**Background**
Packaging-line integrators need a collaborative palletizing robot cell for the end of small carton lines. It takes cartons from an infeed conveyor and stacks them on two pallets, one being filled while the other is changed. The integrators connect it to their own lines and often fit their own grippers. Their customers have little floor space and no room for a fence.

**Goals**
- Handle closed cartons up to 20 kg, from 200 × 330 to 310 × 440 mm and 100 to 300 mm high. Neighbours on the pallet touch, so only the top is free.
- Stack to 1,700 mm above the floor, pallet included.
- Place five cartons a minute.
- Hold the carton through a stop or a power cut.
- Keep contact with a person to 140 N.

**Constraints**
- Pallets: 1200 × 1000 × 150 mm, pushed in by truck along the cell's sides.
- Cartons arrive 725 mm above the floor.
- Floor space with pallets and conveyor: 4.2 m wide, 3.3 m long.
- The largest piece passes a door 1.8 m wide.
- Mass with conveyor: 600 kg at most.
- Supply: 230 V single phase, 3.3 kW; air at 6 bar.
- Tool face to ISO 9409-1-50-4-M6.
- Indoors, with cardboard dust. Cables and hoses must not hang where cartons catch them.
- Volume: 200 cells a year. Build cost aim: €38,000.
- The maker is a sheet-metal and machine shop. Its deburring tumbler takes pieces up to 300 mm; larger edges are broken by hand. There is money for a few small tools only.

**Design reasoning**

**What the cartons and pallets ask**

The payload weighs 20 × 9.81 = 196 N. The smallest carton in a pallet's far corner has its centre about 1,374 mm from a robot standing between the pallets. On the bottom layer, its top may be only 250 mm above the floor. The full stack beside it ends at 1,700 mm.

**Decisions**

1. **A six-axis arm between the pallets.** A gantry could reach both pallets, but its posts would stand in the truck's way. The arm stands above a cabinet 370 mm wide, which holds the switchgear. The conveyor comes in behind it.

2. **Links of 845 and 740 mm.** With the pad downward, the load hangs at most 845 + 740 + 175 = 1,760 mm ahead of the shoulder axis, J2. With the gripper held out ahead instead, J2 has at most 27 N m to spare, so a longer arm would soon overload it (decision 4).

3. **A lifting column.** The J2 housing reaches 402 mm from the turning axis, but the base is only 380 mm wide to each side, and pallets stand against it. So J2 has to pass above a full stack.
   - A fixed pedestal would need J2 at 1,700 + 102 = 1,802 mm. The far bottom carton then asks for √(1,173² + 1,206²) = 1,682 mm of arm, and the links give 1,585.
   - The column moves J2 from 1,402 to 2,002 mm. Its underside then stands at 1,900 mm. From 1,402 mm the far bottom carton asks for √(1,173² + 806²) = 1,423 mm.

4. **Three joint sizes with one layout.** Each has a frameless motor, a hollow strain wave reducer with a crossed roller bearing, a brake and two encoders. Standard in-line gear motors would leave no hollow centre for the leads.

| Axis | Needed, estimated | Rated / peak |
|---|---|---|
| J1 | acceleration only | 815 / 1,140 N m |
| J2, gripper held out | 788 N m | 815 / 1,140 N m |
| J3, gripper held out | 355 N m | 350 / 600 N m |
| J4, pad down | 48 N m | 64 / 107 N m |
| J5, pad down | none | 64 / 107 N m |
| J6 | turning the carton | 64 / 107 N m |

   With the pad down, the payload alone gives J2 196 × 1.76 = 345 N m; the weight of arm and gripper, and the longer lever when the gripper is held out, give the rest. The upper arm is a 120 × 5 mm tube of 6061-T6. At its weakest section, the pin holes, 788 N m gives about 19 MPa, or some 60 MPa at a hole's edge, against a fatigue strength of about 97 MPa, so it is sized for stiffness.

5. **A ball screw inside the column.** Column, arm and load weigh about 137 kg, or 1,344 N. A 10 mm lead turns that into 1,344 × 0.010 / 2π = 2.1 N m. The 2.4 N m servo drives through a 2:1 belt. A belt can break, so a 5 N m brake sits on the screw itself. Four blocks run on two size 25 rails. Over their 220 mm spacing, J2's moment alone loads each with 788 / (2 × 0.22) = 1.8 kN; the arm's offset from the screw adds to that. The column is 100 × 150 × 6 mm steel tube, with room inside for the screw and a cable conduit.

6. **A pad under the descending plate.** It trips at 50 N and gives 10 mm more under 140 N. The lift comes down at no more than 100 mm/s, which lets it stop in 5 mm. Upward it runs at 200 mm/s.

7. **A flat vacuum gripper.** Side clamps need gaps between cartons. Of the 32 cups, 24 lie on the smallest carton, and check valves shut the others. At an estimated 0.28 bar on porous board, 24 cups of 32 mm hold 0.0193 m² × 28,000 Pa = 540 N. The suction valve is open without power, so a stop drops nothing while the air lasts.

8. **A hollow T-shaped base.** A solid steel slab of 760 × 1,750 × 40 mm would weigh 418 kg and use up most of the mass limit. Welded tube, floor anchors and two outriggers replace that weight. The outriggers unbolt, which leaves a base 1,520 mm wide for the door. Each can also be set inward by 100, 200 or 300 mm.

9. **Processes that suit 200 a year and the cost aim.**
   - Frames are sawn tube, and panels are laser-cut and bent. Neither needs more than jigs.
   - Joint housings are sand cast in A356, 200 to 600 of each size a year. Milling from solid would cut away most of the block; die-casting dies would cost too much. Only ends, seats and holes are machined.
   - The tooling money goes into the casting patterns and the moulds for three ABS caps. They close seven openings, and their walls have 1° of draft.
   - Small plates are tumbled. Larger sheets are brushed on the edges that a hand meets.

10. **Leads inside the arm.** Two 48 V cores, a bus pair and an air hose climb an energy chain of 100 mm bend radius, then the column and the hollow joints. A rotary union in each joint takes the hose's twist. Lip seals and gaskets are there to keep cardboard dust out.

**Bought parts**

Motors, reducers, bearings, brakes, encoders, rails, ball screw, servo, rollers, ejectors, valves, safety pad and switchgear.

**Making**

- Weld the mast first, then mill its rail seats, so that welding cannot pull them out of line.
- Face both ends of the welded column in one set-up.
- Turn each motor housing's bearing seat and reducer pilot together.
- Bond the arm tubes to their ends and back each bond with four pins.

**Assembly and service**

1. Bolt the mast and drive sole to the base.
2. Build the screw, brake, servo and belt under the column on the bench, then screw the column to the guide blocks.
3. Let the screw find its line, then run four levelling elements up under its drive plate.
4. Fit the switchgear, lower the cabinet over the mast and centre the roof's foam seal on the column.
5. Bolt on the outriggers, then add the arm plate, the foot and the joints from the base outward.
6. Fit the gripper and the conveyor.

Each joint's drive is built on the bench and slides into its housing whole. The belt is changed with the servo lifted out of its pilot.

**Check against the brief**

| Target | Verdict |
|---|---|
| 20 kg | Met on estimates with the pad down, as it stacks: at full stretch J3 needs about 355 − (96 − 48) = 307 of its 350 N m, as J4 then bears 48 N m and not 96. J2 needs 788 − 48 = 740 of its 815 N m there, but the farthest carton hangs only 1,173 + 175 = 1,348 mm ahead, which leaves at most 740 − 196 × 0.412 = 659 |
| Carton sizes | Met by geometry: 24 cups lie on the smallest, all 32 on the largest; grip on porous board to be tested |
| Stack of 1,700 mm | Met: J2's underside rises to 1,900 mm, and the tallest carton, lifted over its neighbours at the far corner, asks for √(1,173² + 344²) = 1,222 of 1,585 mm |
| Five cartons a minute | To be tested; beside a full pallet the lift can take 2 s or more of the 12, and the scanners slow the arm while someone changes a pallet |
| Hold through a power cut | Missed when the compressor stops too: the carton then falls. It is held only while air pressure lasts. An air receiver behind a check valve must feed the ejectors until the carton has been taken off: from 6 down to 3.5 bar that asks for at least 160 / 2.5 = 64 l for each minute, or 160 / 1 = 160 l if the long hose loses 1.5 bar, which has to be measured, as has the time that it takes to free a carton; room for it has to be found |
| Contact of 140 N | Under the arm plate: met on the pad's figures, provided that the lift's stop, still to be measured, takes no more than 5 of the pad's 10 mm; arm, gripper and carton: missed, as they have no pad and nothing slows them near a person. Safety laser scanners that see round both pallets must slow the arm while someone is near. A contact test has to give the speed, the stopping distance then sizes the scanners' fields, and places have to be found from which full stacks hide nobody; the slowing costs cartons a minute |
| Pallets | Met: they slide along the base's sides, drawn 5 and 20 mm off |
| Infeed at 725 mm | Met: roller axes at 700 mm + 25 |
| 4.2 × 3.3 m | Met: 3.65 × 2.93 m |
| 1.8 m door | Met: 1.52 m |
| 600 kg | To be weighed: an estimated 490 kg leaves 110 kg for the scanners and for an air receiver whose size is still open |
| 230 V, 3.3 kW | To be tested: arm supply, lift and conveyor are rated at 3,870 W together, so the arm controller holds the arm to what the rest leaves: 3,300 − 750 − 120 − 240 for the 24 V supply = 2,190 W, less the losses; that may cost cartons a minute |
| Air at 6 bar | To be tested: the two ejectors need 160 l/min at 3.5 bar, through a long 6 mm hose |
| Tool face | Met: four M6 on a 50 mm circle, 31.5 mm pilot, 6 mm dowel |
| Dust, loose leads | The arm's leads run inside; the carton sensor's cable hangs behind its guide; seals to be tested |
| €38,000 | Not costed; frames without dies, sand castings and shared joint sizes serve it. Bought parts and shop hours have to be priced before release, and four casting patterns and three moulds set against the money for tools |

Weak spots that stay open:
- With the gripper held out under full load, J3 is 1.4% over its rating, J4 asks for 96 N m and J5 for up to 82. These figures take the load at the pad's face. The centre of a 300 mm high carton lies 150 mm beyond it, which adds up to 29 N m and puts J4 and J5 over their peaks, so a full load must be carried with the pad down. While the pad holds a carton, light ones included, the arm controller refuses to tilt it beyond the 10° that it leans in a swing. This lock opens only while both of the gripper's vacuum switches report an empty pad, so it also stays shut on a gripper that reports nothing; the integrators have yet to be asked whether their own grippers can work so. Only the key that frees a trapped person, one slow joint at a time, overrides it.
- A cabinet door opens fully only when its stack is away, as the stack stands about 200 mm from it. Whether service can wait for that is a question for the integrators' customers.
- Brushing the large edges is hand labour that still has to be planned.

The model that follows has neither the air receiver nor the scanners. Both guard people, so I will not release it without them.

design.py (build123d, millimetres) builds the pieces and their assembly, and ends with product, the parts list, where each made piece names the folder of its shop programs. Its other words: bodies: what moves as one, the first standing still; joins: how the copies of a body hold; joints: a tree, each at 0 in the pose drawn; loose: taken away before the rest moves; stops: copies that meet at the end of a range; couples: gears, screws, belts and cables; cables: drawn only; order: each copy with the way it comes from, and how far; show: about six seconds of the product at work; yearly: how many are made in a year; spec: the ratings, loads, sizes and flows of such a product; drives: what moves each axis; tools: tool points with their payload; unit: two parts of one bought reducer or screw. Part 1 of 6:

FILE: design.py
"""Collaborative palletizing cell: a six-axis arm for 20 kg on a lifting column, its cabinet, floor base and infeed conveyor."""

import math
from collections import defaultdict, namedtuple
from contextlib import contextmanager
from dataclasses import dataclass
from itertools import groupby

from build123d import *


Section = namedtuple("Section", "w h wall r")
PITCH = {3: 0.5, 4: 0.7, 5: 0.8, 6: 1, 8: 1.25, 10: 1.5, 12: 1.75, 16: 2}
CLEAR = {3: 3.4, 4: 4.5, 5: 5.5, 6: 6.6, 8: 9, 10: 11, 12: 13.5, 16: 17.5}
LEAD_IN, WASHER_T = 0.5, 1.6
EDGE_BREAK = 0.3  # on cut edges that a hand meets
SHORT_EDGE = 7  # shorter edges and round holes are brushed too, but drawn square
SLIP = 0.1  # play of a pilot, taken off the shaft
BOND = 0.1  # play of a bonded seat
FIT = 0.02  # play of the pilots that centre a reducer, H7/h6
GRIP, HUB_PLAY = 0.03, 0.02  # interference of a pressed hub on its shaft, and play of a keyed one
RIVET_NUT, CLINCH_D, WELD_NUT_D = {4: 6, 5: 7, 6: 9}, 5.4, 10.5  # holes for blind rivet nuts, M4 clinch nuts and M8 weld nuts
BUSH_DS = (20, 30)  # holes for the small and the large cable bush

# ---- Base
BASE_W, BASE_L, DECK_Z, DECK_T = 760, 1750, 140, 5
WING_W, WING_Y = 1520, 1460
BASE_TUBE = Section(75, 125, 3, 5)
BASE_Z = DECK_Z - DECK_T - BASE_TUBE.h
CROSS_YS = (700, 1110)  # front faces of the tubes under the mast
WING_WALL_T, WING_END_T, SPINE_T = 6, 5, 6
MAST_PAD = (50, 30)
DECK_PORT = (-100, 640)  # for the pallet sensors' cables
PALLET_EYE_Y, PALLET_EYE_L = 900, 90
EYE_HATCH, EYE_PLATE, EYE_SCREWS = 50, (48, 4), [(-18, 0), (18, 0)]  # a pallet sensor is set on its plate and screwed in from outside, through a hatch
EYE_SUNK = 1.5  # a sensor stands back from the face that pallets or cartons slide along
BRACKET_X, BRACKET_W, BRACKET_T, BRACKET_H, BRACKET_L = 340, 75, 6, 64, 70
BRACKET_BLOCK = (30, 50)  # deep, high
BRACKET_SCREWS = [(x, z) for x in (-26, 26) for z in (32, 52)]
ANCHOR_D = 14  # M12 floor anchor
BEAM = Section(100, 100, 4, 8)
BEAM_FROM, BEAM_TO, BEAM_PLATE_T = 470, 1745, 10
BEAM_HOLES = [530 + 100 * k for k in range(6)]
BEAM_BOLTS = (BEAM_HOLES[0], BEAM_HOLES[2])
BEAM_Y, BEAM_Z = BASE_L - WING_WALL_T - BEAM.w / 2, DECK_Z - DECK_T - BEAM.h / 2
BEAM_SCREWS = [(u, v) for u in (-35, 35) for v in (-35, 35)]
SOLE_L, SOLE_T = 130, 8
BEAM_SLEEVE, SILL_SLEEVE = (20, 10), (14, 9)  # they keep the bolts from crushing the tubes
PALLET = (1000, 1200, 150)
PALLETS_AT = [(-885, 840), (900, 855)]

# ---- Cabinet
CAB_W, CAB_REAR, SEAM_Y, SEAM_Z, ROOF_Z = 370, 1195, 735, 1084, 1165
SKIN, SEAM = 1.5, 2
ROOF_OPENING = (210, 770, 1112)  # wide, from y, to y
TRAY_DEPTH, TRAY_GAP = 15, 6  # a tray under the opening, and its room round the column
SEAL_GAP, SEAL_FLOAT = 2, 3  # the foam that fills the opening is centred on the column once the cabinet is screwed down
BOW_R, BOW_Y = 325, 4  # the bowed front, and its foremost line
FLAT_W, FLAT_Z, SMILE_Z = 240, 280, 216  # the flat let into the bow, and the slope that it runs out by
CONSOLE_Z, CONSOLE_Y, CONSOLE_SLOPE, CONSOLE_T = 1180, 275, 48, 2
SKIRT_W, SKIRT_H = 12, 24
SIDE_Z = CONSOLE_Z - SKIRT_H - 1
DOOR_Y, DOOR_Z, DOOR_CORNER, DOOR_GAP = 137, 152, (152, 158), 4
DOOR_RIB, DOOR_RIB_YS = (40, 15, 700), (250, 640)
HANDLE_AT, HANDLE_PITCH = (187, 591), 128
HINGE_L, HINGE_Z, HINGE_SCREWS = 800, 620, (-360, -120, 120, 360)  # slim piano hinge in the seam
CATCH_Z, ACTUATOR, ACTUATOR_STUDS = 750, (49, 44, 8), [(10, -12), (10, 12)]  # the guard lock behind each door
FRAME = Section(30, 30, 2, 3)
FRAME_X = CAB_W / 2 - SKIN - FRAME.w / 2
SILL_Z, FRAME_Z = DECK_Z + FRAME.h / 2, SIDE_Z - 1 - FRAME.h / 2
POST_YS = (135, SEAM_Y + SEAM / 2 + FRAME.w / 2, CAB_REAR - SKIN - FRAME.w / 2)
SILL_Y, SILL_SCREWS = 75, (260, 620, 1100)
WAIST_Z, BRACE_Z = 1075, 964
STUD_YS = (820, 1040)
BEARER_YS, BOSS_X = (360, 680), 120
WALL_SCREW_ZS = (220, 520, 820, 1110)
AIR_INLET, GLANDS = (-125, 260), [(110, 205), (60, 205), (10, 205)]  # x, z in the rear wall
SCREEN, SCREEN_CUT, SCREEN_S = (320, 238), (290, 208), 149  # s runs down the console from its top edge
SCREEN_STUDS = [(x, y) for x in (-120, 120) for y in (-112, 112)]
BUTTON_S, BUTTON_PITCH, PANEL_HOLE = 304, 56, 22.3  # IEC 60947-5-1 holes for 22 mm devices
LAMPS, TOP_BUTTONS = [(-130, 465), (130, 465)], [(-52, 329), (52, 329)]
ISOLATOR_Z, VENT_Z, VENT_W, FAN_W, FAN_PITCH = 636, 362, 152, 120, 105

# ---- Switchgear on the mounting plate: y and z of its middle, wide, high, deep, side
PLATE_T, PLATE_YS, PLATE_FLANGE, PLATE_RIB, PLATE_FOOT_YS = 2, (190, 710), 32, 21, (250, 560)
DIN_L, DIN_Y, DIN_ZS, DIN_SCREWS = 330, 530, (960, 760), (-155, 155)  # EN 60715 top-hat rail, 35 x 7.5
CLIPPED = {"Circuit breaker": (410, DIN_ZS[0], 36, 85, 70), "Main contactor": (465, DIN_ZS[0], 45, 85, 90), "Safety relay": (560, DIN_ZS[0], 45, 100, 110),
           "Control supply": (630, DIN_ZS[0], 50, 125, 110), "Logic controller": (455, DIN_ZS[1], 130, 95, 75), "Terminal row": (600, DIN_ZS[1], 120, 55, 45)}
SCREWED = {"Mains filter": (270, 780, 60, 110, 45, -1), "Lift drive": (620, 500, 60, 170, 135, -1), "Conveyor inverter": (490, 500, 70, 140, 120, -1),
           "Air regulator": (320, 330, 55, 170, 70, -1), "Arm controller": (500, 790, 360, 260, 125, 1), "Arm supply": (360, 430, 180, 280, 65, 1),
           "Braking resistor": (620, 430, 60, 220, 30, 1)}
TAB_T, TAB_H, PLATE_PORT, EARTH_STUD = 4, 14, (300, 625), (695, 660)

# ---- Lift below the roof
LIFT_STROKE, OVERRUN = 600, (8, 10)  # the working stroke, and the way on to the buffers below and above it
MAST, MAST_Y, MAST_TOP = Section(200, 100, 8, 12), 840, 1145
MAST_FOOT, MAST_FOOT_T = (280, 772, 925), 20  # wide, from y, to y; like the stops, it stands only 35 proud of the rails' face, and the cutter's holder passes over it
DRIVE_SOLE, DRIVE_SOLE_T = (280, 935, 1108), 15
PAD_X = 125
MAST_BOLTS, SOLE_BOLTS = ([(x, y) for x in (-PAD_X, PAD_X) for y in ys] for ys in ((790, 850, 907), (997, 1090)))
MAST_Z, SOLE_TOP = DECK_Z + MAST_FOOT_T, DECK_Z + DRIVE_SOLE_T
RAIL_X, RAIL_Z, RAIL_L, RAIL_W, RAIL_H, SKIM = 76, 200, 940, 23, 22, 1  # size 25 profile rail
SEAT_Z, SEAT_R = 185, 10  # the rails' seats run out above the foot's weld; the radius of the cutter that makes the lift's seats
RAIL_HOLES = [20 + 60 * k for k in range(16)]
RAIL_Y = MAST_Y + MAST.h / 2 - SKIM
BLOCK, BLOCK_ZS = (48, 40, 84), (260, 480)
BLOCK_SCREWS = [(u, v) for u in (-17.5, 17.5) for v in (-17.5, 17.5)]
CARRIAGE, CARRIAGE_Z = (204, 300, 15), sum(BLOCK_ZS) / 2
CARRIAGE_Y = RAIL_Y + BLOCK[1] - SKIM
STRIKER, STOP, BUFFER, BUFFER_XS, STOP_OUT = (92, 27, 20), (92, 35, 20), (30, 15), (-28, 28), 19
# The limit switches lie flat on the mast, and the striker passes 3 over them. They trip 2 beyond the stroke, and the drive stops within 3 more downward and 6 upward.
LIMIT_SWITCH, LIMIT_SPOT, LIMIT_TRIP, LIMIT_SCREWS, STOP_NOTCH = (20, 32, 8), 8, 2, [(-6.5, 15), (6.5, 15)], (24, 12)
COLUMN, COLUMN_Z, COLUMN_END_T, COLUMN_HEAD_T = Section(100, 150, 6, 9), 350, 15, 19
# Both ends are faced after welding with the side of an end mill, the column lying flat: the nut's seat is a recess that keeps clear of the carriage, the head's a raised band.
NUT_SEAT, HEAD_SEAT = (34, 26), (76, 2)  # how far it runs past the screw, and to each side; wide, high
COLUMN_Y = CARRIAGE_Y + CARRIAGE[2] + COLUMN.h / 2
COLUMN_BOLTS, COLUMN_DOWELS = [(x, y) for x in (-26, 26) for y in (-50, 50)], [(0, -55), (0, 55)]
CONDUIT, CONDUIT_ZS = Section(40, 40, 2, 4), (545, 1030)  # in the column: it keeps cable and hose off the screw
COLUMN_PORT, PORT_D = ((COLUMN.h - CONDUIT.h) / 2 - COLUMN.wall, 500), 32  # the cable's way in: y from the middle, z
CHAIN, CHAIN_BORE, CHAIN_R, CHAIN_X = (36, 22), (26, 16), 100, -127  # energy chain: wide and high, the same inside, bend radius
CHAIN_ZS, CHAIN_BEND_Z, CHAIN_END, CHAIN_SCREWS = (780, 440), 390, (44, 44), (-17.5, 17.5)  # tops of its fixed and its moving end; an end piece, wide and long
CHAIN_YS = (COLUMN_Y + COLUMN_PORT[0] - 2 * CHAIN_R, COLUMN_Y + COLUMN_PORT[0])
ANGLE_T, ANGLE_L, ANGLE_SCREWS = 3, 48, [(-13, -36), (13, -36)]  # the brackets of the chain's ends
SCREW_D, SCREW_LEAD, SCREW_TOP = 25, 10, 1030
NUT_D, NUT_L, NUT_FLANGE, NUT_PCD = 40, 85, (62, 12, 48), 51  # DIN 69051 form B
DRIVE_Z, DRIVE_T, DRIVE_PLATE, DRIVE_POSTS = 202, 10, (-85, 143, 140), [(x, y) for x in (-68, 75) for y in (-54, 54)]
# With the column fully down, the drive hangs on the screw and finds its own place. The levelling elements are then run up under it, and take up 4 degrees and 2 mm each way.
LEVELLING_D, POST_HOLE, WIDE_WASHER = 32, 12, (21, 8.4, 4)
SUPPORT_D, SUPPORT_L, SUPPORT_W, SUPPORT_T, SUPPORT_PCD = 57, 52, 68, 22, 70  # FK20
SERVO_X, SERVO_W, SERVO_L, SERVO_PILOT, SERVO_PCD, SERVO_SHAFT = 95.6, 80, 175, 70, 90, (19, 35)
SCREW_BRAKE, SCREW_BRAKE_Z, BRAKE_POST = (84, 24), 270, (12, 7)  # 5 N m on the screw itself, against 2 of the load: it holds without the belt
BELT_TAKE_UP = 4  # the servo slides in slots to tension the belt; lifted out of its pilot it moves in by 13, and the belt passes the flanges
PULLEY_DS, PULLEY_Z, BELT_W, BELT_T = (75.3, 37.1), 178, 15, 2.2  # HTD 5M, 48 and 24 teeth
SCREW_END, SERVO_COLLAR, END_WASHER = 15, 5, (28, 6.4, 3)  # a screw and washer draw each pulley against its shaft's shoulder
POLE_RING, SCREW_HEAD, SCREW_HEAD_X, SCREW_HEAD_SCREWS = (80, 5), (16, 28, 32), -49.5, [(0, -8), (0, 8)]  # the screw's own encoder; the ring is its pulley's end washer

# ---- Head of the column
ARM_PLATE, ARM_PLATE_Z, ARM_PLATE_T = (200, 752, 1095), ROOF_Z + 25, 30
# A pressure-sensitive pad lines the whole underside of plate and cheeks, so it is what meets a hand on the roof or over the console's edge. It trips at 50 N and gives
# 10 mm more under 140 N; the lift, held to 100 mm/s downward, stops in 5 and goes back up.
SAFETY_PAD_T, SAFETY_PAD_GAP, PAD_GLAND, PAD_GLAND_D = 15, 5, (75, COLUMN_Y), 10
EYE_HOLES = [(-85, -78), (85, -78)]
HEAD_Y, HEAD_H, HEAD_LAP, HEAD_SCREW_YS = 945, 45, 16, (975, 1065)
CHEEK, CHEEK_Y, CHEEK_SCREWS = (92, 51, 10), 852, (-30, 30)
FOOT_PCD, FOOT_SCREWS, FOOT_PILOT, FOOT_FLOOR = 130, 8, 100, 15
DOWEL_PLAY, FOOT_PORT_D = 0.03, 26
FOOT_PLUG, FOOT_PLUG_Y, FOOT_PLUG_SCREWS = (30, 40, 38), 970, [(-11, -14), (11, 14)]  # the arm's leads and hose part here, under the head cover

# ---- Arm
J1_Y, SHOULDER_Z = 845, 1402
UPPER_ARM, FOREARM, FOREARM_STEP = 845, 740, 180
SWING, RISE, LEAN = -11, 8, 6
UPPER_TUBE, FORE_TUBE, PLUG_L = (120, 5), (90, 4), 50
TUBE_SKIM, LINK_PIN, LINK_PINS = 0.5, (8, 10), 4  # the tubes' ends are bored; flush pins clock each end piece and back up its bond
BAND_T, SINK, BOARD_T, CABLE_PLATE_T = 1, 0.4, 1.6, 1.5
CAP_GASKET_T, CAP_GAP = 3, 2  # the foam is squeezed by a third when the cap's bosses seat on their posts
LIP_H, LIP_PLAY, BEAD = 5, 0.3, 1.5  # the lip that centres a cap, and the wall's thickening under it
MID_POST, TOP_POST = 12, 8


@dataclass(frozen=True)
class Socket:
    """The end of a link that takes a spigot: radial countersunk screws and a dowel, under a band."""
    name: str
    od: float
    bore: float
    depth: float
    screw: int
    length: int
    count: int
    dowel: int

    @property
    def dowel_at(self):
        return [((self.od - 2 * BAND_T + self.bore) / 4, 0)]

    @property
    def screws(self):
        angles = [(k + 0.5) * 360 / self.count for k in range(self.count)]
        return [Rot(0, 0, a) * Pos(self.od / 2 - BAND_T - SINK, 0, -self.depth / 2) * Rot(0, 90, 0) for a in angles]


SHOULDER_SOCKET = Socket("Shoulder", 180, 160, 24, 6, 20, 12, 4)
ELBOW_SOCKET = Socket("Elbow", 170, 150, 22, 6, 20, 12, 4)
UPPER_SOCKET = Socket("Upper arm", 140, 120, 22, 6, 20, 8, 4)
FORE_SOCKET = Socket("Forearm", 124, 104, 22, 6, 20, 8, 4)
WRIST_SOCKET = Socket("Wrist", 92, 78, 18, 4, 12, 8, 3)
SOCKETS = (SHOULDER_SOCKET, ELBOW_SOCKET, UPPER_SOCKET, FORE_SOCKET, WRIST_SOCKET)

Tee = namedtuple("Tee", "d nose wall axis reach rim slant top round")  # axis, rim, top: heights of branch, cap seam and crown
Gear = namedtuple("Gear", "size ratio od pitch spline_od spline_w ring_id race ring_w brim_t")
Bolts = namedtuple("Bolts", "pcd count m length")
Motor = namedtuple("Motor", "od bore length end_turn")
# lugs (85 A screw terminals), sockets (XT30) and bus: angle and radius at which leads are plugged in, on the side toward the cap; motor, brake: radius
Board = namedtuple("Board", "name d hole pcd ring head lugs sockets bus motor brake")
LARGE_BOARD = Board("Large", 126, 34, 108, 56, 8, ((-42, 53), (-25, 53)), ((-9, 54),), ((20, 46), (20, 56)), 52.5, 36)
SMALL_BOARD = Board("Small", 73, 17, 64, 30, 5, (), ((-30, 30), (20, 30)), ((-14, 21.5), (32, 21.5)), 31.3, 21)
MOTOR_ANGLE, BRAKE_ANGLE, BOARD_TURN, PHASE_PITCH = 120, 300, 30, 14.8
# An aluminium arch under each board's half bridges leads their heat over the brake into the end shield. radii: inside of its shelf, inside of its legs, outside;
# clear, high: the shelf's underside and top; notch: for the motor's lead, half width and from y; screw: size, length, radius, angle; drivers: y and pitch of the gate drivers
Arch = namedtuple("Arch", "radii clear high notch screw drivers")
ARCHES = {LARGE_BOARD: Arch((30, 50, 62), 22, 28, (22, 46), (4, 30, 55, 37), (39, PHASE_PITCH)),
          SMALL_BOARD: Arch((16.5, 28.5, 36.5), 18, 23, (13, 27), (3, 25, 32, 39), (23.3, 11.2))}
ARCH_ANGLE, NOTCH_R, THERMAL_PAD_T, DRIVER_ROOM = 52, 3.5, 2, (7, 5.2)
GEAR_PILOT, RETAINER_T, RETAINER_W = 1, 2.5, 9  # the motor housing's spigot in the reducer, and the ring that clamps the rotor's fixed bearing
HOSE_D, SWIVEL, SWIVEL_Z, SWIVEL_DEPTH = 6, (12, 30), -40, 12  # a rotary union under each joint's output takes the hose's twist
RING_T, RING_SCREW_ANGLE = 5, 140  # the encoder rings' set screws face the low side of the rim


@dataclass(frozen=True)
class Joint:
    """One size of joint. z runs from the housing's output end to its cap, the branch lies along x. Its inside is."""
    name: str
    shell: Tee
    branch: Socket
    output: Socket
    gear: Gear
    outer: Bolts  # gear and motor housing to the joint housing
    inner: Bolts  # output flange and circular spline to the bearing
    seal: tuple  # bore, width
    flange: tuple  # z of its shoulder, screw seats and web; bore of its recess
    can: tuple  # motor housing: outside, thickness of its flange; shelf in the joint housing: bore, thickness
    motor: Motor
    bearing: tuple  # number, bore, outside, width
    shaft: tuple  # bore, rotor seat, collar
    tube: tuple  # cable tube: outside, bore
    tube_bearing: tuple  # in the rotor shaft, it carries the tube next to the encoders
    loom: tuple  # where hose, plus, return and bus lie in the tube
    shield: Bolts
    brake: tuple  # outside, length
    brake_bolts: Bolts
    lead: tuple  # the motor's lead: diameter and radius of its hole, its own diameter, and that of each phase where they run singly
    board: Board

    z_spline = property(lambda j: j.seal[1] + 2)
    z_ring = property(lambda j: j.z_spline + j.gear.spline_w)
    z_brim = property(lambda j: j.z_ring + j.gear.ring_w)
    z_can = property(lambda j: j.z_brim + j.gear.brim_t)
    z_shelf = property(lambda j: j.z_can + j.can[1])
    z_seat = property(lambda j: j.z_can - GEAR_PILOT + RETAINER_T)
    z_wall = property(lambda j: j.z_seat + j.bearing[3])
    z_floor = property(lambda j: j.z_wall + 1.5)
    z_stack = property(lambda j: j.z_floor + 1 + j.motor.end_turn)
    stack = property(lambda j: j.motor.length - 2 * j.motor.end_turn)
    z_shield = property(lambda j: j.z_floor + 2 + j.motor.length)
    z_brake = property(lambda j: j.z_shield + j.bearing[3] + 2.5)
    z_board = property(lambda j: j.z_brake + j.brake[1] + 9)
    z_plate = property(lambda j: j.z_board + BOARD_T + MID_POST)
    z_boss = property(lambda j: j.z_plate + CABLE_PLATE_T + TOP_POST)
    z_tube = property(lambda j: j.flange[2] + 1.5)
    z_mouth = property(lambda j: j.z_board + BOARD_T + 3 + RING_T)
    z_tail = property(lambda j: j.z_board - 3)
    nose = property(lambda j: j.bearing[1] - 1)
    tube_seal = property(lambda j: j.seal[1] - 1)


SHOULDER = Joint("Shoulder", Tee(204, 197, 6, 92, 171, 170, 12, 224, 20), SHOULDER_SOCKET, SHOULDER_SOCKET,
                 Gear(45, 160, 190, 114, 156, 22, 120, 155, 30, 4), Bolts(178, 12, 6, 50), Bolts(136, 12, 8, 50), (180, 5), (-7, -7, -6, 116), (146, 8, 164, 16),
                 Motor(130, 76, 54, 8), (6909, 45, 68, 12), (33, 50, 56), (30, 26), (6706, 30, 37, 4), ((0, 6), (-4, -6), (4, -6), (9, 0)),
                 Bolts(138, 3, 4, 20), (98, 21), Bolts(88, 3, 4, 25), (11.5, 57, 9.3, 4.2), LARGE_BOARD)
ELBOW = Joint("Elbow", Tee(170, 170, 5, 76, 112, 146, 8, 190, 16), UPPER_SOCKET, ELBOW_SOCKET,
              Gear(40, 120, 160, 102, 135, 20, 107, 134, 24, 3.5), Bolts(150, 12, 5, 45), Bolts(120, 12, 6, 50), (150, 5), (-7, -8, -8, 132), (118, 6, 136, 14),
              Motor(100, 60, 38, 7), (6907, 35, 55, 10), (24, 40, 46), (20, 17), (6704, 20, 27, 4), ((0, 4), (-1.5, -6), (1.5, -4.5), (6, -2)),
              Bolts(109, 3, 4, 20), (84, 21), Bolts(74, 3, 4, 25), (7.5, 45.5, 6, 2.7), LARGE_BOARD)
WRIST = Joint("Wrist", Tee(102, 102, 4.5, 60, 109, 126, 6, 144, 5), WRIST_SOCKET, WRIST_SOCKET,
              Gear(20, 100, 90, 51, 70, 12, 54, 71, 17, 2.5), Bolts(83, 12, 3, 30), Bolts(62, 16, 3, 30), (80, 4), (-6, -4, -3, 52), (72, 4.5, 76, 10),
              Motor(60, 36, 28, 5), (6805, 25, 37, 7), (17, 28, 31), (15, 13), (6702, 15, 21, 4), ((0, 3), (-1.4, -4.4), (1.4, -4.4), (4.2, -2.7)),
              Bolts(66, 3, 3, 12), (56, 16), Bolts(49, 3, 3, 20), (5, 27, 3.8, None), SMALL_BOARD)
JOINTS = (SHOULDER, ELBOW, WRIST)
KNEE_RISE = FOREARM_STEP - 2 * ELBOW.shell.axis + ELBOW.flange[0]  # the forearm's elbow is this much longer than the J3 housing, and takes the same cap
KNEE = ELBOW.shell._replace(axis=ELBOW.shell.axis + KNEE_RISE, rim=ELBOW.shell.rim + KNEE_RISE, top=ELBOW.shell.top + KNEE_RISE)
KNEE_POST, KNEE_SHELF = 50, (96, 8)
BLEND = 6

TubeEnd = namedtuple("TubeEnd", "socket tube cone collar length")
UPPER_ROOT, UPPER_TIP = TubeEnd(SHOULDER_SOCKET, UPPER_TUBE, 22, 124, 33), TubeEnd(UPPER_SOCKET, UPPER_TUBE, 4, 129, 28)
FORE_ROOT, FORE_TIP = TubeEnd(FORE_SOCKET, FORE_TUBE, 7, 98, 38), TubeEnd(WRIST_SOCKET, FORE_TUBE, 1, 90.5, 11)
LAND = 9
UPPER_TUBE_L = UPPER_ARM - SHOULDER.shell.reach - UPPER_ROOT.length - ELBOW.shell.reach - UPPER_TIP.length
FORE_TUBE_L = FOREARM - KNEE.reach - FORE_ROOT.length - WRIST.shell.reach - FORE_TIP.length
FOOT_H = SHOULDER_Z - SHOULDER.shell.axis + SHOULDER.flange[0] - ARM_PLATE_Z - ARM_PLATE_T

# ---- Gripper
TOOL_D, TOOL_L, TOOL_PCD, TOOL_PILOT, TOOL_BORE = 63, 64, 50, 31.5, 24  # ISO 9409-1-50-4-M6
COUPLER_D, COUPLER_L, COUPLER_NOSE, COUPLER_FLANGE = TOOL_BORE - 0.05, 18, (16, 7), (30, 1.4)  # plug and socket for air, 48 V and bus in the flange
STEM_L, STEM_D, STEM_FLANGE_T, STEM_FOOT_D, STEM_PCD = 168, 32, 8, 88, 74
STEM_ROOT_R = 3  # between the tube and each flange
GRIPPER, GRIPPER_SKIRT, GRIPPER_ROOF = (280, 420, 38), (3, 14), 2.5
BAY_W, RIB, HUB_T, POCKET_R = 80, 10, 10, 9
# 24 cups, 193 cm2, lie on the smallest carton, 200 x 330, with 11 of land round them; the check valves of the other 8 shut. Porous board lets in 0.2 l/min a cup for
# each kPa, against which the two ejectors keep 0.28 bar: 540 N, 2.7 times the rated load, and 500 N if a pick leaves four more cups open.
ORIFICE_T, FOAM_T, CUP_D, CHECK_VALVE = 3, 20, 32, (9, 15, 2.5)  # a valve's flats, height and bore
GASKET_T, SHIM = 1.5, (6, 3.1, 1)  # shim rings stop the screws when the foam is squeezed by a third
CUPS = [(i * x, k * y) for x, ys in ((28, (58, 98, 138)), (72, (58, 98, 138)), (114, (98, 138))) for y in ys for i in (-1, 1) for k in (-1, 1)]
GRIPPER_SCREWS = [(x, y) for x in (-131, 0, 131) for y in (-201, -45, 45, 201)]
EJECTOR, EJECTOR_X, TOOL_MODULE, BAY_SCREWS = (76, 66, 21), 85, (60, 70, 13), [(0, -22), (0, 22)]  # each ejector empties one half of the pad
EXHAUST_X, EXHAUST_D, EXHAUST_W = 109, 22, 30
SUCTION_D, HOSE_SLOT, HOSE_SQUEEZE = 12, (20, 18), 1.2  # the slot's width and depth
HELD_CARTON, FED_CARTON, FED_AT = (310, 440, 200), (200, 330, 195), (-96, 2005)

# ---- Conveyor
BED_W, BED_YS, BED_Z, BED_RAIL = 490, (1783, 2830), 587, Section(30, 140, 2.5, 4)
BED_Y, BED_L = sum(BED_YS) / 2, BED_YS[1] - BED_YS[0]
KERB, BELT_GUARD, KERB_Y, STOP_BAR = Section(30, 30, 2, 3), Section(75, 30, 2, 3), 1815, Section(30, 20, 2, 3)
ROLLERS, ROLLER_PITCH, ROLLER_D, ROLLER_L, ROLLER_Z, SKEW, AXLE_D = 12, 80, 50, 420, 700, 10, 12
ROLLER_YS = [BED_Y + (k - (ROLLERS - 1) / 2) * ROLLER_PITCH for k in range(ROLLERS)]
CORD_D, GROOVE_AT = 5, 178  # round belts under the wide rail
LEG, LEG_YS, RUNNER_Z, TIE_Z = Section(50, 50, 2, 4), (1808, 2600), 130, 360
LEG_X, LEG_HEAD, LEG_SCREW = (BED_W - LEG.w) / 2, (70, 6), (10, 37)
CLEAT, CLEAT_AT, CLEAT_XS, CONVEYOR_CABLE_DS = (28, 24, 40), (1802, 217), (5, 15), (7, 5)  # it holds the conveyor's two cables on the right front leg
FEET_YS, LEVELLER_D, FOOT_NUT_T = (1840, 2590), 100, 20
END_T, END_X, END_ZS, PLUG_T = 3, 165, (615, 700), 3
END_SCREWS = [(x, z) for x in (-END_X, END_X) for z in END_ZS]
LUG = (65, 30, 6)
GUIDE_X, GUIDE_YS, GUIDE_ZS, GUIDE_T, GUIDE_EYE_Y, GUIDE_EYE_Z = 4, (1835, 2530), (732, 783), 5, 1900, 769
FLARE, FLARE_L, FLARE_Z = 15, 280, 760  # the guide's lead-in; like the sensor, it passes over the wide rail when the guide is drawn back
GUIDE_POST_X, GUIDE_POST_YS, GUIDE_POST, GUIDE_ROD, GUIDE_ROD_Z = 207, (2030, 2450), (16, 88), (12, 245), 775
CLAMP, CLAMP_OFFSET = (28, 52, 28), 19
GEARMOTOR_AT, GEARMOTOR_W, GEARMOTOR_PCD, GEARMOTOR_SHAFT, PULLEY_SCREW_Z = (62, 540), 80, 94, 12, 5.5  # behind the first roller, z
HANGER_T, HANGER_GAP, HANGER_WEB, HANGER_ZS, HANGER_SCREWS = 5, 20, (-95, 60), (495, 660), [(2062, 607), (2062, 640)]
DUCT, DUCT_X, DUCT_L, TERMINAL_BOX, TERMINAL_BOX_Y = Section(40, 40, 2, 4), -15, 580, (36, 130, 104), 1925
TRAY_X, TRAY_YS, TRAY_ZS, TRAY_SCREW_YS = -30, (1855, 2140), (488, 579), (1900, 2100)
COMB_X, COMB_Y, COMB_Z, COMB_T, COMB_SCREWS = 158, 1845, 661, 2, [(y, 645) for y in (2170, 2480, 2790)]  # the cover round the rollers' belts


# ================================================================ Sketches and features

def sin(degrees):
    return math.sin(math.radians(degrees))


def cos(degrees):
    return math.cos(math.radians(degrees))


def tan(degrees):
    return math.tan(math.radians(degrees))


def circle_of(count, pcd, start=0):
    return [(pcd / 2 * cos(start + 360 * k / count), pcd / 2 * sin(start + 360 * k / count)) for k in range(count)]


def outline(points, plane=Plane.XY):
    """A sketch through (u, v) or (u, v, corner radius)."""
    flat = [p[:2] for p in points]
    if sum(a[0] * b[1] - b[0] * a[1] for a, b in zip(flat, flat[1:] + flat[:1])) < 0:
        flat.reverse()
    with BuildSketch(plane) as sketch:
        Polygon(*flat, align=None)
        for u, v, radius in (p for p in points if len(p) == 3 and p[2]):
            fillet(sketch.vertices().sort_by_distance((u, v, 0))[0], radius)
    return sketch.sketch


def rectangle(u0, u1, v0, v1, radius=0):
    return [(u0, v0, radius), (u1, v0, radius), (u1, v1, radius), (u0, v1, radius)]


def centred(w, h, radius=0):
    return rectangle(-w / 2, w / 2, -h / 2, h / 2, radius)


def turned(profile, mode=Mode.ADD):
    """Revolves (radius, z) points about z."""
    revolve(outline(profile, Plane.XZ), Axis.Z, mode=mode)


def slab(points, z0, z1, plane=Plane.XY, mode=Mode.ADD):
    extrude(outline(points, plane.offset(z0)), amount=z1 - z0, dir=plane.z_dir, mode=mode)


def rods(d, z0, z1, at=((0, 0),), place=Location(), mode=Mode.ADD):
    with Locations(*[place * Pos(x, y, (z0 + z1) / 2) for x, y in at]):
        Cylinder(d / 2, abs(z1 - z0), mode=mode)


def holes(d, z0, z1, at=((0, 0),), place=Location()):
    rods(d, z0, z1, at, place, Mode.SUBTRACT)


def tapped(m, z, depth, at=((0, 0),), place=Location()):
    """Blind threads from the face at z, up if depth is positive; the tap drill runs on three pitches."""
    holes(m, z, z + depth, at, place)
    holes(round(m - PITCH[m] + 0.001, 1), z, z + depth + math.copysign(3 * PITCH[m], depth), at, place)


def countersunk(m, depth, places, sunk=0.0):
    """Seats for ISO 10642 heads; each place is the middle of a head's top face."""
    head = 1.12 * m
    with BuildPart(mode=Mode.PRIVATE) as cutter:
        turned([(0, sunk + 1), (head + sunk + 1, sunk + 1), (CLEAR[m] / 2, CLEAR[m] / 2 - head), (CLEAR[m] / 2, -depth), (0, -depth)])
    add([cutter.part.moved(p) for p in places], mode=Mode.SUBTRACT)


def break_mouth(d, place):
    """Countersinks a hole lightly; z of place points out of its mouth."""
    with Locations(place):
        Cone(d / 2, d / 2 + 2 * EDGE_BREAK, 2 * EDGE_BREAK, mode=Mode.SUBTRACT)


def frame(origin, z, x):
    return Location(Plane(origin, x_dir=x, z_dir=z))


X, Y, Z = Vector(1, 0, 0), Vector(0, 1, 0), Vector(0, 0, 1)
ALONG_X = frame((0, 0, 0), X, Y)  # holes along x, at (y, z)
ALONG_Y = frame((0, 0, 0), -Y, X)  # holes along -y, at (x, z)
FLIP = Rot(180, 0, 0)


def box_section(s, length, mitres=(0, 0)):
    """Rectangular tube along z from 0; a mitre moves its end by tan(angle) times x."""
    slab(centred(s.w, s.h, s.r), -s.w, length + s.w)
    slab(centred(s.w - 2 * s.wall, s.h - 2 * s.wall, s.r - s.wall), -s.w, length + s.w, mode=Mode.SUBTRACT)
    a, b = (tan(m) * s.w for m in mitres)
    slab([(-s.w, -a), (s.w, a), (s.w, length + b), (-s.w, length - b)], -s.h, s.h, Plane.XZ, Mode.INTERSECT)


def fold(plane, a, b, angle, t, radius):
    """Bends the sheet that lies on plane along its edge a to b, to the left of it; a positive angle folds toward the plane's normal.
    Returns the flange's plane: x along the edge from a, y away from the bend."""
    start, end = plane.from_local_coords(a), plane.from_local_coords(b)
    edge = Plane(start, x_dir=end - start, z_dir=plane.z_dir)
    axis = Axis(start + plane.z_dir * (t + radius if angle > 0 else -radius), edge.x_dir * math.copysign(1, angle))
    face = outline(rectangle(0, (end - start).length, 0, t), Plane(start, x_dir=edge.x_dir, z_dir=-edge.y_dir))
    revolve(face, axis, abs(angle))
    return Plane(axis.position + (start - axis.position).rotate(Axis((0, 0, 0), axis.direction), abs(angle)), x_dir=edge.x_dir,
                 z_dir=plane.z_dir.rotate(Axis((0, 0, 0), axis.direction), abs(angle)))


def flange(plane, a, b, angle, t, radius, length, corner=0):
    """A bend with a plain flange of that flat length."""
    leaf, width = fold(plane, a, b, angle, t, radius), math.dist(a, b)
    slab([(0, 0), (width, 0), (width, length, corner), (0, length, corner)], 0, t, leaf)
    return leaf


def sleeve(od, bore, z0, z1):
    with BuildPart() as part:
        rods(od, z0, z1)
        holes(bore, z0, z1)
    return part.part


def plain_tube(section, length, mitres=(0, 0)):
    with BuildPart() as part:
        box_section(section, length, mitres)
    return part.part


def plain_plate(points, t, *drilled):
    """A flat piece; drilled: (diameter, places)."""
    with BuildPart() as part:
        slab(points, 0, t)
        for d, at in drilled:
            holes(d, 0, t, at)
    return part.part


def cut_edges(part):
    """The square edges of outline and windows, each with its two faces."""
    sides = defaultdict(list)
    for face in part.faces():
        for edge in face.edges():
            if edge.length > SHORT_EDGE and not edge.is_closed:
                sides[edge].append(face)
    return {edge: faces for edge, faces in sides.items() if faces[0].normal_at(edge @ 0.5).dot(faces[-1].normal_at(edge @ 0.5)) < cos(60)}


def brushed(blank):
    """A sheet or tube that is too large to tumble: its cut edges are broken by brushing."""
    with BuildPart() as part:
        add(blank)
        chamfer(list(cut_edges(part)), EDGE_BREAK)
    return part.part


def brushed_and_bent(blank):
    """The same on a sheet with flanges, where the break runs out into the notches between them."""
    with BuildPart() as part:
        add(blank)
        add([Solid.sweep(Face(Wire.make_polygon([edge @ 0, *(edge @ 0 - face.normal_at(edge @ 0) * EDGE_BREAK for face in faces)])), edge)
             for edge, faces in cut_edges(part).items()], mode=Mode.SUBTRACT)
    return part.part


# ================================================================ Standard parts

def hexagon(flats):
    return circle_of(6, flats / cos(30))


def shank(m, length, top=0.0):
    tip = min(0.1 * m, 0.6)
    return [(m / 2, top), (m / 2, tip - length), (m / 2 - tip, -length), (0, -length)]


def make_cap_screw(m, length):
    head, key = {3: (5.5, 2.5), 4: (7, 3), 5: (8.5, 4), 6: (10, 5), 8: (13, 6), 10: (16, 8), 12: (18, 10)}[m]
    with BuildPart() as part:
        turned([(0, m), (head / 2 - 0.1 * m, m), (head / 2, 0.9 * m), (head / 2, 0), *shank(m, length)])
        slab(hexagon(key), 0.45 * m, m, mode=Mode.SUBTRACT)
    return part.part


def make_sunk_screw(m, length):
    with BuildPart() as part:
        turned([(0, 0), (1.12 * m, 0), *shank(m, length, -0.62 * m)])
        slab(hexagon({3: 2, 4: 2.5, 5: 3, 6: 4, 8: 5}[m]), -0.44 * m, 0, mode=Mode.SUBTRACT)
    return part.part


def make_button_screw(m, length):
    head, high, key = {4: (7.6, 2.2, 2.5), 5: (9.5, 2.75, 3), 6: (10.5, 3.3, 4)}[m]
    with BuildPart() as part:
        turned([(0, high), (0.2 * head, high), (0.45 * head, 0.4 * high), (head / 2, 0.15 * high), (head / 2, 0), *shank(m, length)])
        slab(hexagon(key), 0.4 * high, high, mode=Mode.SUBTRACT)
    return part.part


def make_set_screw(m, length):
    with BuildPart() as part:
        turned([(0, 0), *shank(m, length)])
        slab(hexagon(m / 2), -0.45 * m, 0, mode=Mode.SUBTRACT)
    return part.part


def make_nut(m):
    flats, high = {4: (7, 3.2), 5: (8, 4.7), 16: (24, 14.8)}[m]
    return plain_plate(hexagon(flats), high, (m, [(0, 0)]))


def make_lock_nut():
    with BuildPart() as part:
        slab(hexagon(10), 0, 5.2)
        turned([(0, 5.2), (4.7, 5.2), (4, 7), (0, 7)])
        holes(6, 0, 7)
    return part.part


def make_washer():
    return sleeve(12, 6.4, 0, WASHER_T)


def make_weld_nut():
    with BuildPart() as part:
        slab(hexagon(14), 0, 6.5)
        rods(WELD_NUT_D - 0.05, -1, 0)
        holes(8, -1, 6.5)
    return part.part


def make_dowel(m, length):
    with BuildPart() as part:
        rods(m, 0, length)
        chamfer(part.edges().filter_by(GeomType.CIRCLE), 0.1 * m)
    return part.part


def make_rivet_nut(m):
    # Its flush head lies at z = 0. Setting folds the first 4 mm into a bulge behind the wall: it is drawn straight and joined as a crimp
    return sleeve(RIVET_NUT[m], m, -2 * m - 2, 0)


def make_clinch_nut():
    with BuildPart() as part:
        turned([(2, -0.9), (CLINCH_D / 2, -0.9), (CLINCH_D / 2, 0), (3.95, 0), (3.95, 2), (2, 2)])
    return part.part


def cable_bush(d):
    """Rubber, 0.4 larger than its hole."""
    r = d / 2
    with BuildPart() as part:
        turned([(r - 1.5, -8), (r - 0.5, -8), (r + 0.2, -7), (r + 0.2, 0), (r + 2, 0), (r + 2, 1.5), (r - 1.5, 1.5, 1)])
    return part.part


def make_small_bush():
    return cable_bush(BUSH_DS[0])


def make_large_bush():
    return cable_bush(BUSH_DS[1])


def make_standoff(length):
    """M3, with a stud 5 long at its foot."""
    with BuildPart() as part:
        slab(hexagon(5.5), 0, length)
        rods(3, -5, 0)
        holes(3, length - 6.5, length)
    return part.part


# ================================================================ Arm: housings, caps and links

def socket_cuts(s, place):
    """What is machined on a socket; z of place points out of its end face."""
    holes(s.bore, -s.depth - 1, 0, place=place)
    with BuildPart(mode=Mode.PRIVATE) as cutter:
        turned([(s.bore / 2, -LEAD_IN), (s.bore / 2 + LEAD_IN, 0), (s.bore / 2, 0)])
        turned(rectangle(s.od / 2 - BAND_T, s.od / 2 + 1, -s.depth, 0))
    add(cutter.part.moved(place), mode=Mode.SUBTRACT)
    socket_holes(s, place)


def socket_holes(s, place=Location()):
    countersunk(s.screw, (s.od - s.bore) / 2 + 1, [place * p for p in s.screws], SINK)
    holes(s.dowel, -2 * s.dowel, 0, s.dowel_at, place)


def socket_outside(s):
    return [(s.bore / 2, -LEAD_IN), (s.bore / 2 + LEAD_IN, 0), (s.od / 2 - BAND_T, 0), (s.od / 2 - BAND_T, -s.depth), (s.od / 2 - EDGE_BREAK, -s.depth),
            (s.od / 2, -s.depth - EDGE_BREAK)]


def spigot_outside(s, z=0):
    r = (s.bore - SLIP) / 2
    return [(r - 1, z + 1 - s.depth), (r, z + 2 - s.depth), (r, z), (s.od / 2 - EDGE_BREAK, z), (s.od / 2, z + EDGE_BREAK)]


def spigot_threads(s, z, bore):
    """Radial threads in a spigot whose shoulder is at z: blind where its wall is thick."""
    start, wall = (s.od - s.bore) / 2 - BAND_T - SINK, (s.bore - bore) / 2
    for place in s.screws:
        if wall > 3 * s.screw:
            tapped(s.screw, -start, start - s.length - 1.5, place=Pos(0, 0, z) * place)
        else:
            holes(s.screw, -start, -start - wall - 1, place=Pos(0, 0, z) * place)


def rim_plane(shell):
    return Plane((0, 0, shell.rim), x_dir=(cos(shell.slant), 0, sin(shell.slant)), z_dir=(-sin(shell.slant), 0, cos(shell.slant)))


def branch_end(shell):
    return frame((shell.reach, 0, shell.axis), X, Z)


def cap_wall(shell):
    return 3 if shell.d > 150 else 2.5


def lip_ellipse(shell):
    """Middle and half axes of the lip in the rim's plane: it clears the cap's drafted wall over its whole height."""
    r, s = shell.d / 2 - cap_wall(shell) - LIP_PLAY, shell.slant
    return ((CAP_GAP + LIP_H) / 2 * sin(s) - r * tan(s) * tan(1)) / cos(s), (r - (LIP_H - CAP_GAP) / 2 * sin(s)) / cos(s), r


def tee_skin(shell, branch, stock=0):
    """The outside of a housing: a barrel and its branch, blended; stock is left on the three ends."""
    r, waist = shell.d / 2, (shell.d - shell.nose) / 2
    with BuildPart() as part:
        turned([(0, -20), (r - 2 * waist, -20), *([(r, 20, 60)] if waist else []), (r, shell.top + 20), (0, shell.top + 20)])
        rods(branch.od, 0, shell.reach + stock, [(0, shell.axis)], frame((0, 0, 0), X, Y))
        fillet([e for e in part.edges() if e.geom_type == GeomType.BSPLINE], BLEND)
        split(bisect_by=Plane.XY.offset(-stock))
        split(bisect_by=rim_plane(shell).offset(stock and stock + LIP_H), keep=Keep.BOTTOM)
        if not stock:
            middle, *half_axes = lip_ellipse(shell)
            with BuildSketch(rim_plane(shell)), Locations((middle, 0)):
                Ellipse(*half_axes)
            extrude(amount=LIP_H)
    return part.part


def tee_room(shell, branch, barrel, closed, stock=0):
    """The cored room: the barrel's profile and the branch, which opens into it except between the heights in closed."""
    wide, neck, end = branch.od / 2 - shell.wall, branch.bore / 2 - stock, shell.reach - branch.depth
    with BuildPart() as part:
        revolve(outline([(0, 0), (wide, 0), (wide, end - 2 * wide + branch.bore), (neck, end + 2 * stock), (neck, shell.reach + 40), (0, shell.reach + 40)],
                        Plane((0, 0, shell.axis), x_dir=Y, z_dir=-Z)), Axis((0, 0, shell.axis), X))
        holes(shell.d, *closed)
        turned(barrel)
    return part.part


def housing_barrel(j, stock=0):
    seat, shelf, inside, top = j.gear.od / 2 - stock, j.can[2] / 2 - stock, j.shell.d / 2 - j.shell.wall, j.z_shelf + j.can[3]
    bead = j.shell.rim - inside * tan(j.shell.slant) - 8
    return [(0, -40), (seat, -40), (seat, j.z_shelf - stock, 1.25 * stock), (shelf, j.z_shelf - stock), (shelf, top), (inside, top, 3), (inside, bead), (inside - BEAD, bead + 6),
            (inside - BEAD, j.shell.top + 30), (0, j.shell.top + 30)]


def make_housing(j):
    with BuildPart() as part:
        add(tee_skin(j.shell, j.branch))
        add(tee_room(j.shell, j.branch, housing_barrel(j), (0, j.z_shelf + j.can[3])), mode=Mode.SUBTRACT)
        turned([(j.gear.od / 2, LEAD_IN), (j.gear.od / 2 + LEAD_IN, 0), (j.gear.od / 2, 0)], Mode.SUBTRACT)
        holes(j.outer.m, j.z_shelf, j.z_shelf + j.can[3] + 3, outer_places(j))
        socket_cuts(j.branch, branch_end(j.shell))
    return part.part


KNEE_SHELF_Z = ELBOW.z_boss + KNEE_RISE - KNEE_POST
KNEE_CLOSED = (KNEE_SHELF_Z - KNEE_SHELF[1], KNEE.top)


def knee_barrel(stock=0):
    neck, inside, shelf, under = ELBOW_SOCKET.bore / 2 - stock, KNEE.d / 2 - KNEE.wall, KNEE_SHELF[0] / 2, KNEE_SHELF_Z - KNEE_SHELF[1]
    return [(0, -40), (neck, -40), (neck, ELBOW_SOCKET.depth - 2 * stock), (inside, ELBOW_SOCKET.depth + 2 * inside - ELBOW_SOCKET.bore), (inside, under, 3), (shelf, under),
            (shelf, KNEE_SHELF_Z + stock), (shelf + 14, KNEE_SHELF_Z + stock), (shelf + 14, KNEE_SHELF_Z - 1), (inside - BEAD, KNEE_SHELF_Z - 1, 3), (inside - BEAD, KNEE.top + 30),
            (0, KNEE.top + 30)]


def make_forearm_elbow():
    with BuildPart() as part:
        add(tee_skin(KNEE, FORE_SOCKET))
        add(tee_room(KNEE, FORE_SOCKET, knee_barrel(), KNEE_CLOSED), mode=Mode.SUBTRACT)
        holes(3, KNEE_SHELF_Z - KNEE_SHELF[1], KNEE_SHELF_Z, post_places(ELBOW.board))
        socket_cuts(ELBOW_SOCKET, FLIP)
        socket_cuts(FORE_SOCKET, branch_end(KNEE))
    return part.part


def post_places(board, turn=0):
    return circle_of(3, board.pcd, 60 - turn)


def cap_profile(j, inset=0.0):
    """The cap's outside, or with inset its inside: 1 degree of draft, a round shoulder and a sunk crown."""
    r, top, low = j.shell.d / 2 - inset, j.shell.top - inset, j.shell.rim - 30
    edge, crown = r - (top - j.shell.rim) * tan(1), j.shell.d / 2 - j.shell.round - 4
    return [(0, low), (r + 30 * tan(1), low), (edge, top, j.shell.round - inset), (crown, top), (crown - 1, top - 0.6), (0, top - 0.6)]


def cap_bosses(j):
    """Bosses for the three screws."""
    roof = j.shell.top - cap_wall(j.shell) - 0.6
    root = 5 + (roof - j.z_boss) * tan(1)
    with BuildPart() as boss:
        turned([(0, j.z_boss), (5, j.z_boss), (root, roof, 1.2), (root + 1.5, roof), (root + 1.5, roof + 1), (0, roof + 1)])
    with BuildPart() as part:
        with Locations(*post_places(j.board)):
            add(boss.part)
    return part.part


def cap_wells(j):
    with BuildPart() as part:
        rods(CLEAR[3], j.z_boss, j.z_boss + 3, post_places(j.board))
        with Locations(*[(x, y, j.z_boss + 3) for x, y in post_places(j.board)]):
            Cone(3.1, 3.1 + 30 * tan(1), 30, align=(Align.CENTER, Align.CENTER, Align.MIN))
    return part.part


def make_cap(j):
    with BuildPart() as part:
        turned(cap_profile(j))
        turned(cap_profile(j, cap_wall(j.shell)), Mode.SUBTRACT)
        split(bisect_by=rim_plane(j.shell).offset(CAP_GAP))
        add(cap_bosses(j))
        add(cap_wells(j), mode=Mode.SUBTRACT)
    return part.part


def make_gasket(j):
    r, (middle, *half_axes) = j.shell.d / 2 - 0.2, lip_ellipse(j.shell)
    with BuildPart() as part:
        with BuildSketch():
            Ellipse(r / cos(j.shell.slant), r)
            with Locations((middle, 0)):
                Ellipse(*half_axes, mode=Mode.SUBTRACT)
        extrude(amount=CAP_GASKET_T)
    return part.part


def make_sealing_screw():
    return make_cap_screw(3, 8)


def make_band(s):
    """A self-adhesive strip, wrapped over the radial screws."""
    r = s.od / 2 - BAND_T + 0.03
    with BuildPart() as part:
        revolve(outline(rectangle(r, r + BAND_T, 0.5 - s.depth, -0.5), Plane.XZ), Axis.Z, 359.5)
    return part.part


def tube_end_bore(e):
    return e.socket.bore - 4 * e.socket.screw


def tube_seat(tube):
    return tube[0] - 2 * (tube[1] - TUBE_SKIM)

def link_pins(tube, z):
    """Each place lies at a pin's outer end, and looks outward."""
    return [Rot(0, 0, (k + 0.5) * 360 / LINK_PINS) * Pos(tube[0] / 2 - 0.1, 0, z) * Rot(0, 90, 0) for k in range(LINK_PINS)]


def tube_end_profile(e):
    s, plug, tip = e.socket, (tube_seat(e.tube) - BOND) / 2, e.length + PLUG_L
    return [(tube_end_bore(e) / 2, 1 - s.depth), *spigot_outside(s), (s.od / 2, LAND), (e.collar / 2, LAND + e.cone), (e.collar / 2, e.length - EDGE_BREAK),
            (e.collar / 2 - EDGE_BREAK, e.length), (plug, e.length), (plug, tip - 1), (plug - 1, tip), (plug - 5, tip), (plug - 5, max(e.length - 6, 10)), (tube_end_bore(e) / 2, 2)]


def make_tube_end(e):
    with BuildPart() as part:
        turned(tube_end_profile(e))
        spigot_threads(e.socket, 0, tube_end_bore(e))
        holes(e.socket.dowel + 0.1, 0, e.socket.dowel + 1.5, e.socket.dowel_at)
        for at in link_pins(e.tube, e.length + PLUG_L / 2):
            holes(LINK_PIN[0], -LINK_PIN[1] - 2, 0, place=at)
    return part.part


def make_upper_arm_root():
    return make_tube_end(UPPER_ROOT)


def make_upper_arm_tip():
    return make_tube_end(UPPER_TIP)


def make_forearm_root():
    return make_tube_end(FORE_ROOT)


def make_forearm_tip():
    return make_tube_end(FORE_TIP)


def link_tube(tube, length):
    r, bore, seat = tube[0] / 2, tube[0] / 2 - tube[1], tube_seat(tube) / 2
    end = [(bore, PLUG_L + 1), (seat, PLUG_L + 1), (seat, LEAD_IN), (seat + LEAD_IN, 0), (r - EDGE_BREAK, 0), (r, EDGE_BREAK)]
    with BuildPart() as part:
        turned(end + [(x, length - z) for x, z in reversed(end)])
        for at in link_pins(tube, PLUG_L / 2) + link_pins(tube, length - PLUG_L / 2):
            holes(LINK_PIN[0], -LINK_PIN[1], 1, place=at)
            break_mouth(LINK_PIN[0], at)
    return part.part


def make_upper_arm_tube():
    return link_tube(UPPER_TUBE, UPPER_TUBE_L)


def make_forearm_tube():
    return link_tube(FORE_TUBE, FORE_TUBE_L)


def arm_foot_profile():
    s, low, pilot = SHOULDER_SOCKET, -FOOT_H, (FOOT_PILOT - SLIP) / 2
    return [*socket_outside(s), (s.od / 2, low + EDGE_BREAK), (s.od / 2 - EDGE_BREAK, low), (pilot, low), (pilot, low - 2.5), (pilot - LEAD_IN, low - 3), (40, low - 3),
            (40, low + FOOT_FLOOR), (s.bore / 2, low + FOOT_FLOOR)]


FOOT_PORT_Z = FOOT_FLOOR + 15


def make_arm_foot():
    with BuildPart() as part:
        turned(arm_foot_profile())
        socket_holes(SHOULDER_SOCKET)
        holes(CLEAR[10], -FOOT_H, FOOT_FLOOR - FOOT_H, circle_of(FOOT_SCREWS, FOOT_PCD, 180 / FOOT_SCREWS))
        holes(8 + DOWEL_PLAY, -FOOT_H, FOOT_FLOOR - FOOT_H, circle_of(2, FOOT_PCD, 90))
        holes(FOOT_PORT_D, 70, 95, [(0, FOOT_PORT_Z - FOOT_H)], ALONG_X)  # for cable and hose
    return part.part


# ================================================================ Arm: the drive inside each joint

def output_flange_profile(j):
    shoulder, _, web, recess = j.flange
    s, seal, pilot, seat = j.output, j.seal[0] / 2, (j.gear.pitch + 4 - FIT) / 2, (j.tube[0] + 2 * FIT) / 2
    rim = [(s.od / 2, -1 - EDGE_BREAK), (s.od / 2 - EDGE_BREAK, -1), (seal, -1)] if s.od > j.seal[0] else []
    return [(j.tube[1] / 2 + 1, web), (recess / 2, web), (recess / 2, shoulder + 1 - s.depth), *spigot_outside(s, shoulder), *rim, (seal, j.z_spline - 1), (seal - 1, j.z_spline),
            (pilot, j.z_spline), (pilot, j.z_spline + 1), (pilot - LEAD_IN, j.z_spline + 1.5), (seat + LEAD_IN, j.z_spline + 1.5), (seat, j.z_spline + 1), (seat, j.z_tube),
            (j.tube[1] / 2, j.z_tube), (j.tube[1] / 2, web + 1)]


def inner_places(j):
    """Between the spigot's radial screws."""
    return circle_of(j.inner.count, j.inner.pcd, 180 / j.output.count + 180 / j.inner.count)


def outer_places(j):
    return circle_of(j.outer.count, j.outer.pcd, 180 / j.outer.count)


def make_output_flange(j):
    shoulder, seat, web, recess = j.flange
    with BuildPart() as part:
        turned(output_flange_profile(j))
        holes(CLEAR[j.inner.m], seat, j.z_spline, inner_places(j))
        if seat < web:
            holes({3: 6, 8: 14.5}[j.inner.m], shoulder - j.output.depth, seat, inner_places(j))
        spigot_threads(j.output, shoulder, recess)
        sealed = j.output.dowel_at[0][0] < j.seal[0] / 2  # inside the lip seal, the dowel's hole is blind
        holes(j.output.dowel + 0.1, shoulder, shoulder + j.output.dowel + 1.5 if sealed else j.z_spline, j.output.dowel_at)
    return part.part


def tube_d(j):
    """Ground to g6: it slides in its bearing as it goes in and as it warms."""
    return j.tube[0] - 0.01


def make_cable_tube(j):
    return sleeve(tube_d(j), j.tube[1], j.z_tube, j.z_mouth)


def make_tube_bush(j):
    """Lines each mouth of the cable tube, where cable and hose twist."""
    r = j.tube[1] / 2
    with BuildPart() as part:
        turned([(r - 0.4, -8), (r + 0.15, -8), (r + 0.15, 0), (j.tube[0] / 2, 0), (j.tube[0] / 2, 1.2), (r - 0.4, 1.2, 1)])
    return part.part


def make_circular_spline(j):
    # The reducer's teeth and rollers, and the bearing on its wave generator, are left out
    g = j.gear
    with BuildPart() as part:
        rods(g.spline_od, j.z_spline, j.z_ring)
        holes(g.pitch + 0.2, j.z_spline, j.z_ring)
        holes(g.pitch + 4, j.z_spline, j.z_spline + 2)
        holes(CLEAR[j.inner.m], j.z_spline, j.z_ring, inner_places(j))
    return part.part


def make_flexspline(j):
    g, r = j.gear, j.gear.pitch / 2
    with BuildPart() as part:
        turned([(r - 1.1, j.z_spline + 2.5), (r, j.z_spline + 2.5), (r, j.z_ring), (r - 0.4, j.z_ring + 2), (r - 0.4, j.z_brim + 0.3), (g.race / 2 + 2, j.z_brim + 0.3),
                (g.race / 2 + 2, j.z_brim), (g.od / 2 - 0.2, j.z_brim), (g.od / 2 - 0.2, j.z_can), (g.race / 2 + 2, j.z_can), (g.race / 2 + 2, j.z_brim + 1), (r - 1.1, j.z_brim + 1)])
        holes(CLEAR[j.outer.m], j.z_brim, j.z_can, outer_places(j))
    return part.part


def make_wave_generator(j):
    r = j.gear.pitch / 2 - 1.15
    with BuildPart() as part:
        with BuildSketch(Plane.XY.offset(j.z_spline + 3)):
            Ellipse(r, r * (1 - 2 / j.gear.ratio))
        extrude(amount=j.gear.spline_w - 4)
        rods(j.nose + 10, j.z_spline + 3, j.z_ring + 4)
        rods(j.bearing[1] + 3, j.z_ring + 4, j.z_seat)  # it holds the fixed bearing against the shaft's shoulder
        holes(j.nose, j.z_spline + 3, j.z_seat)
    return part.part


def raceway(j, gap):
    r, z, roller = j.gear.race / 2 + gap, j.z_ring + j.gear.ring_w / 2 + 1, j.gear.ring_w / 7
    return [(r, z - roller), (r + roller, z), (r, z + roller)]


def make_roller_inner_ring(j):
    g = j.gear
    with BuildPart() as part:
        turned([(g.ring_id / 2, j.z_ring), (g.race / 2, j.z_ring), *raceway(j, 0), (g.race / 2, j.z_brim - 1), (g.ring_id / 2, j.z_brim - 1)])
        holes(j.inner.m, j.z_ring, j.z_brim - 3, inner_places(j))
    return part.part
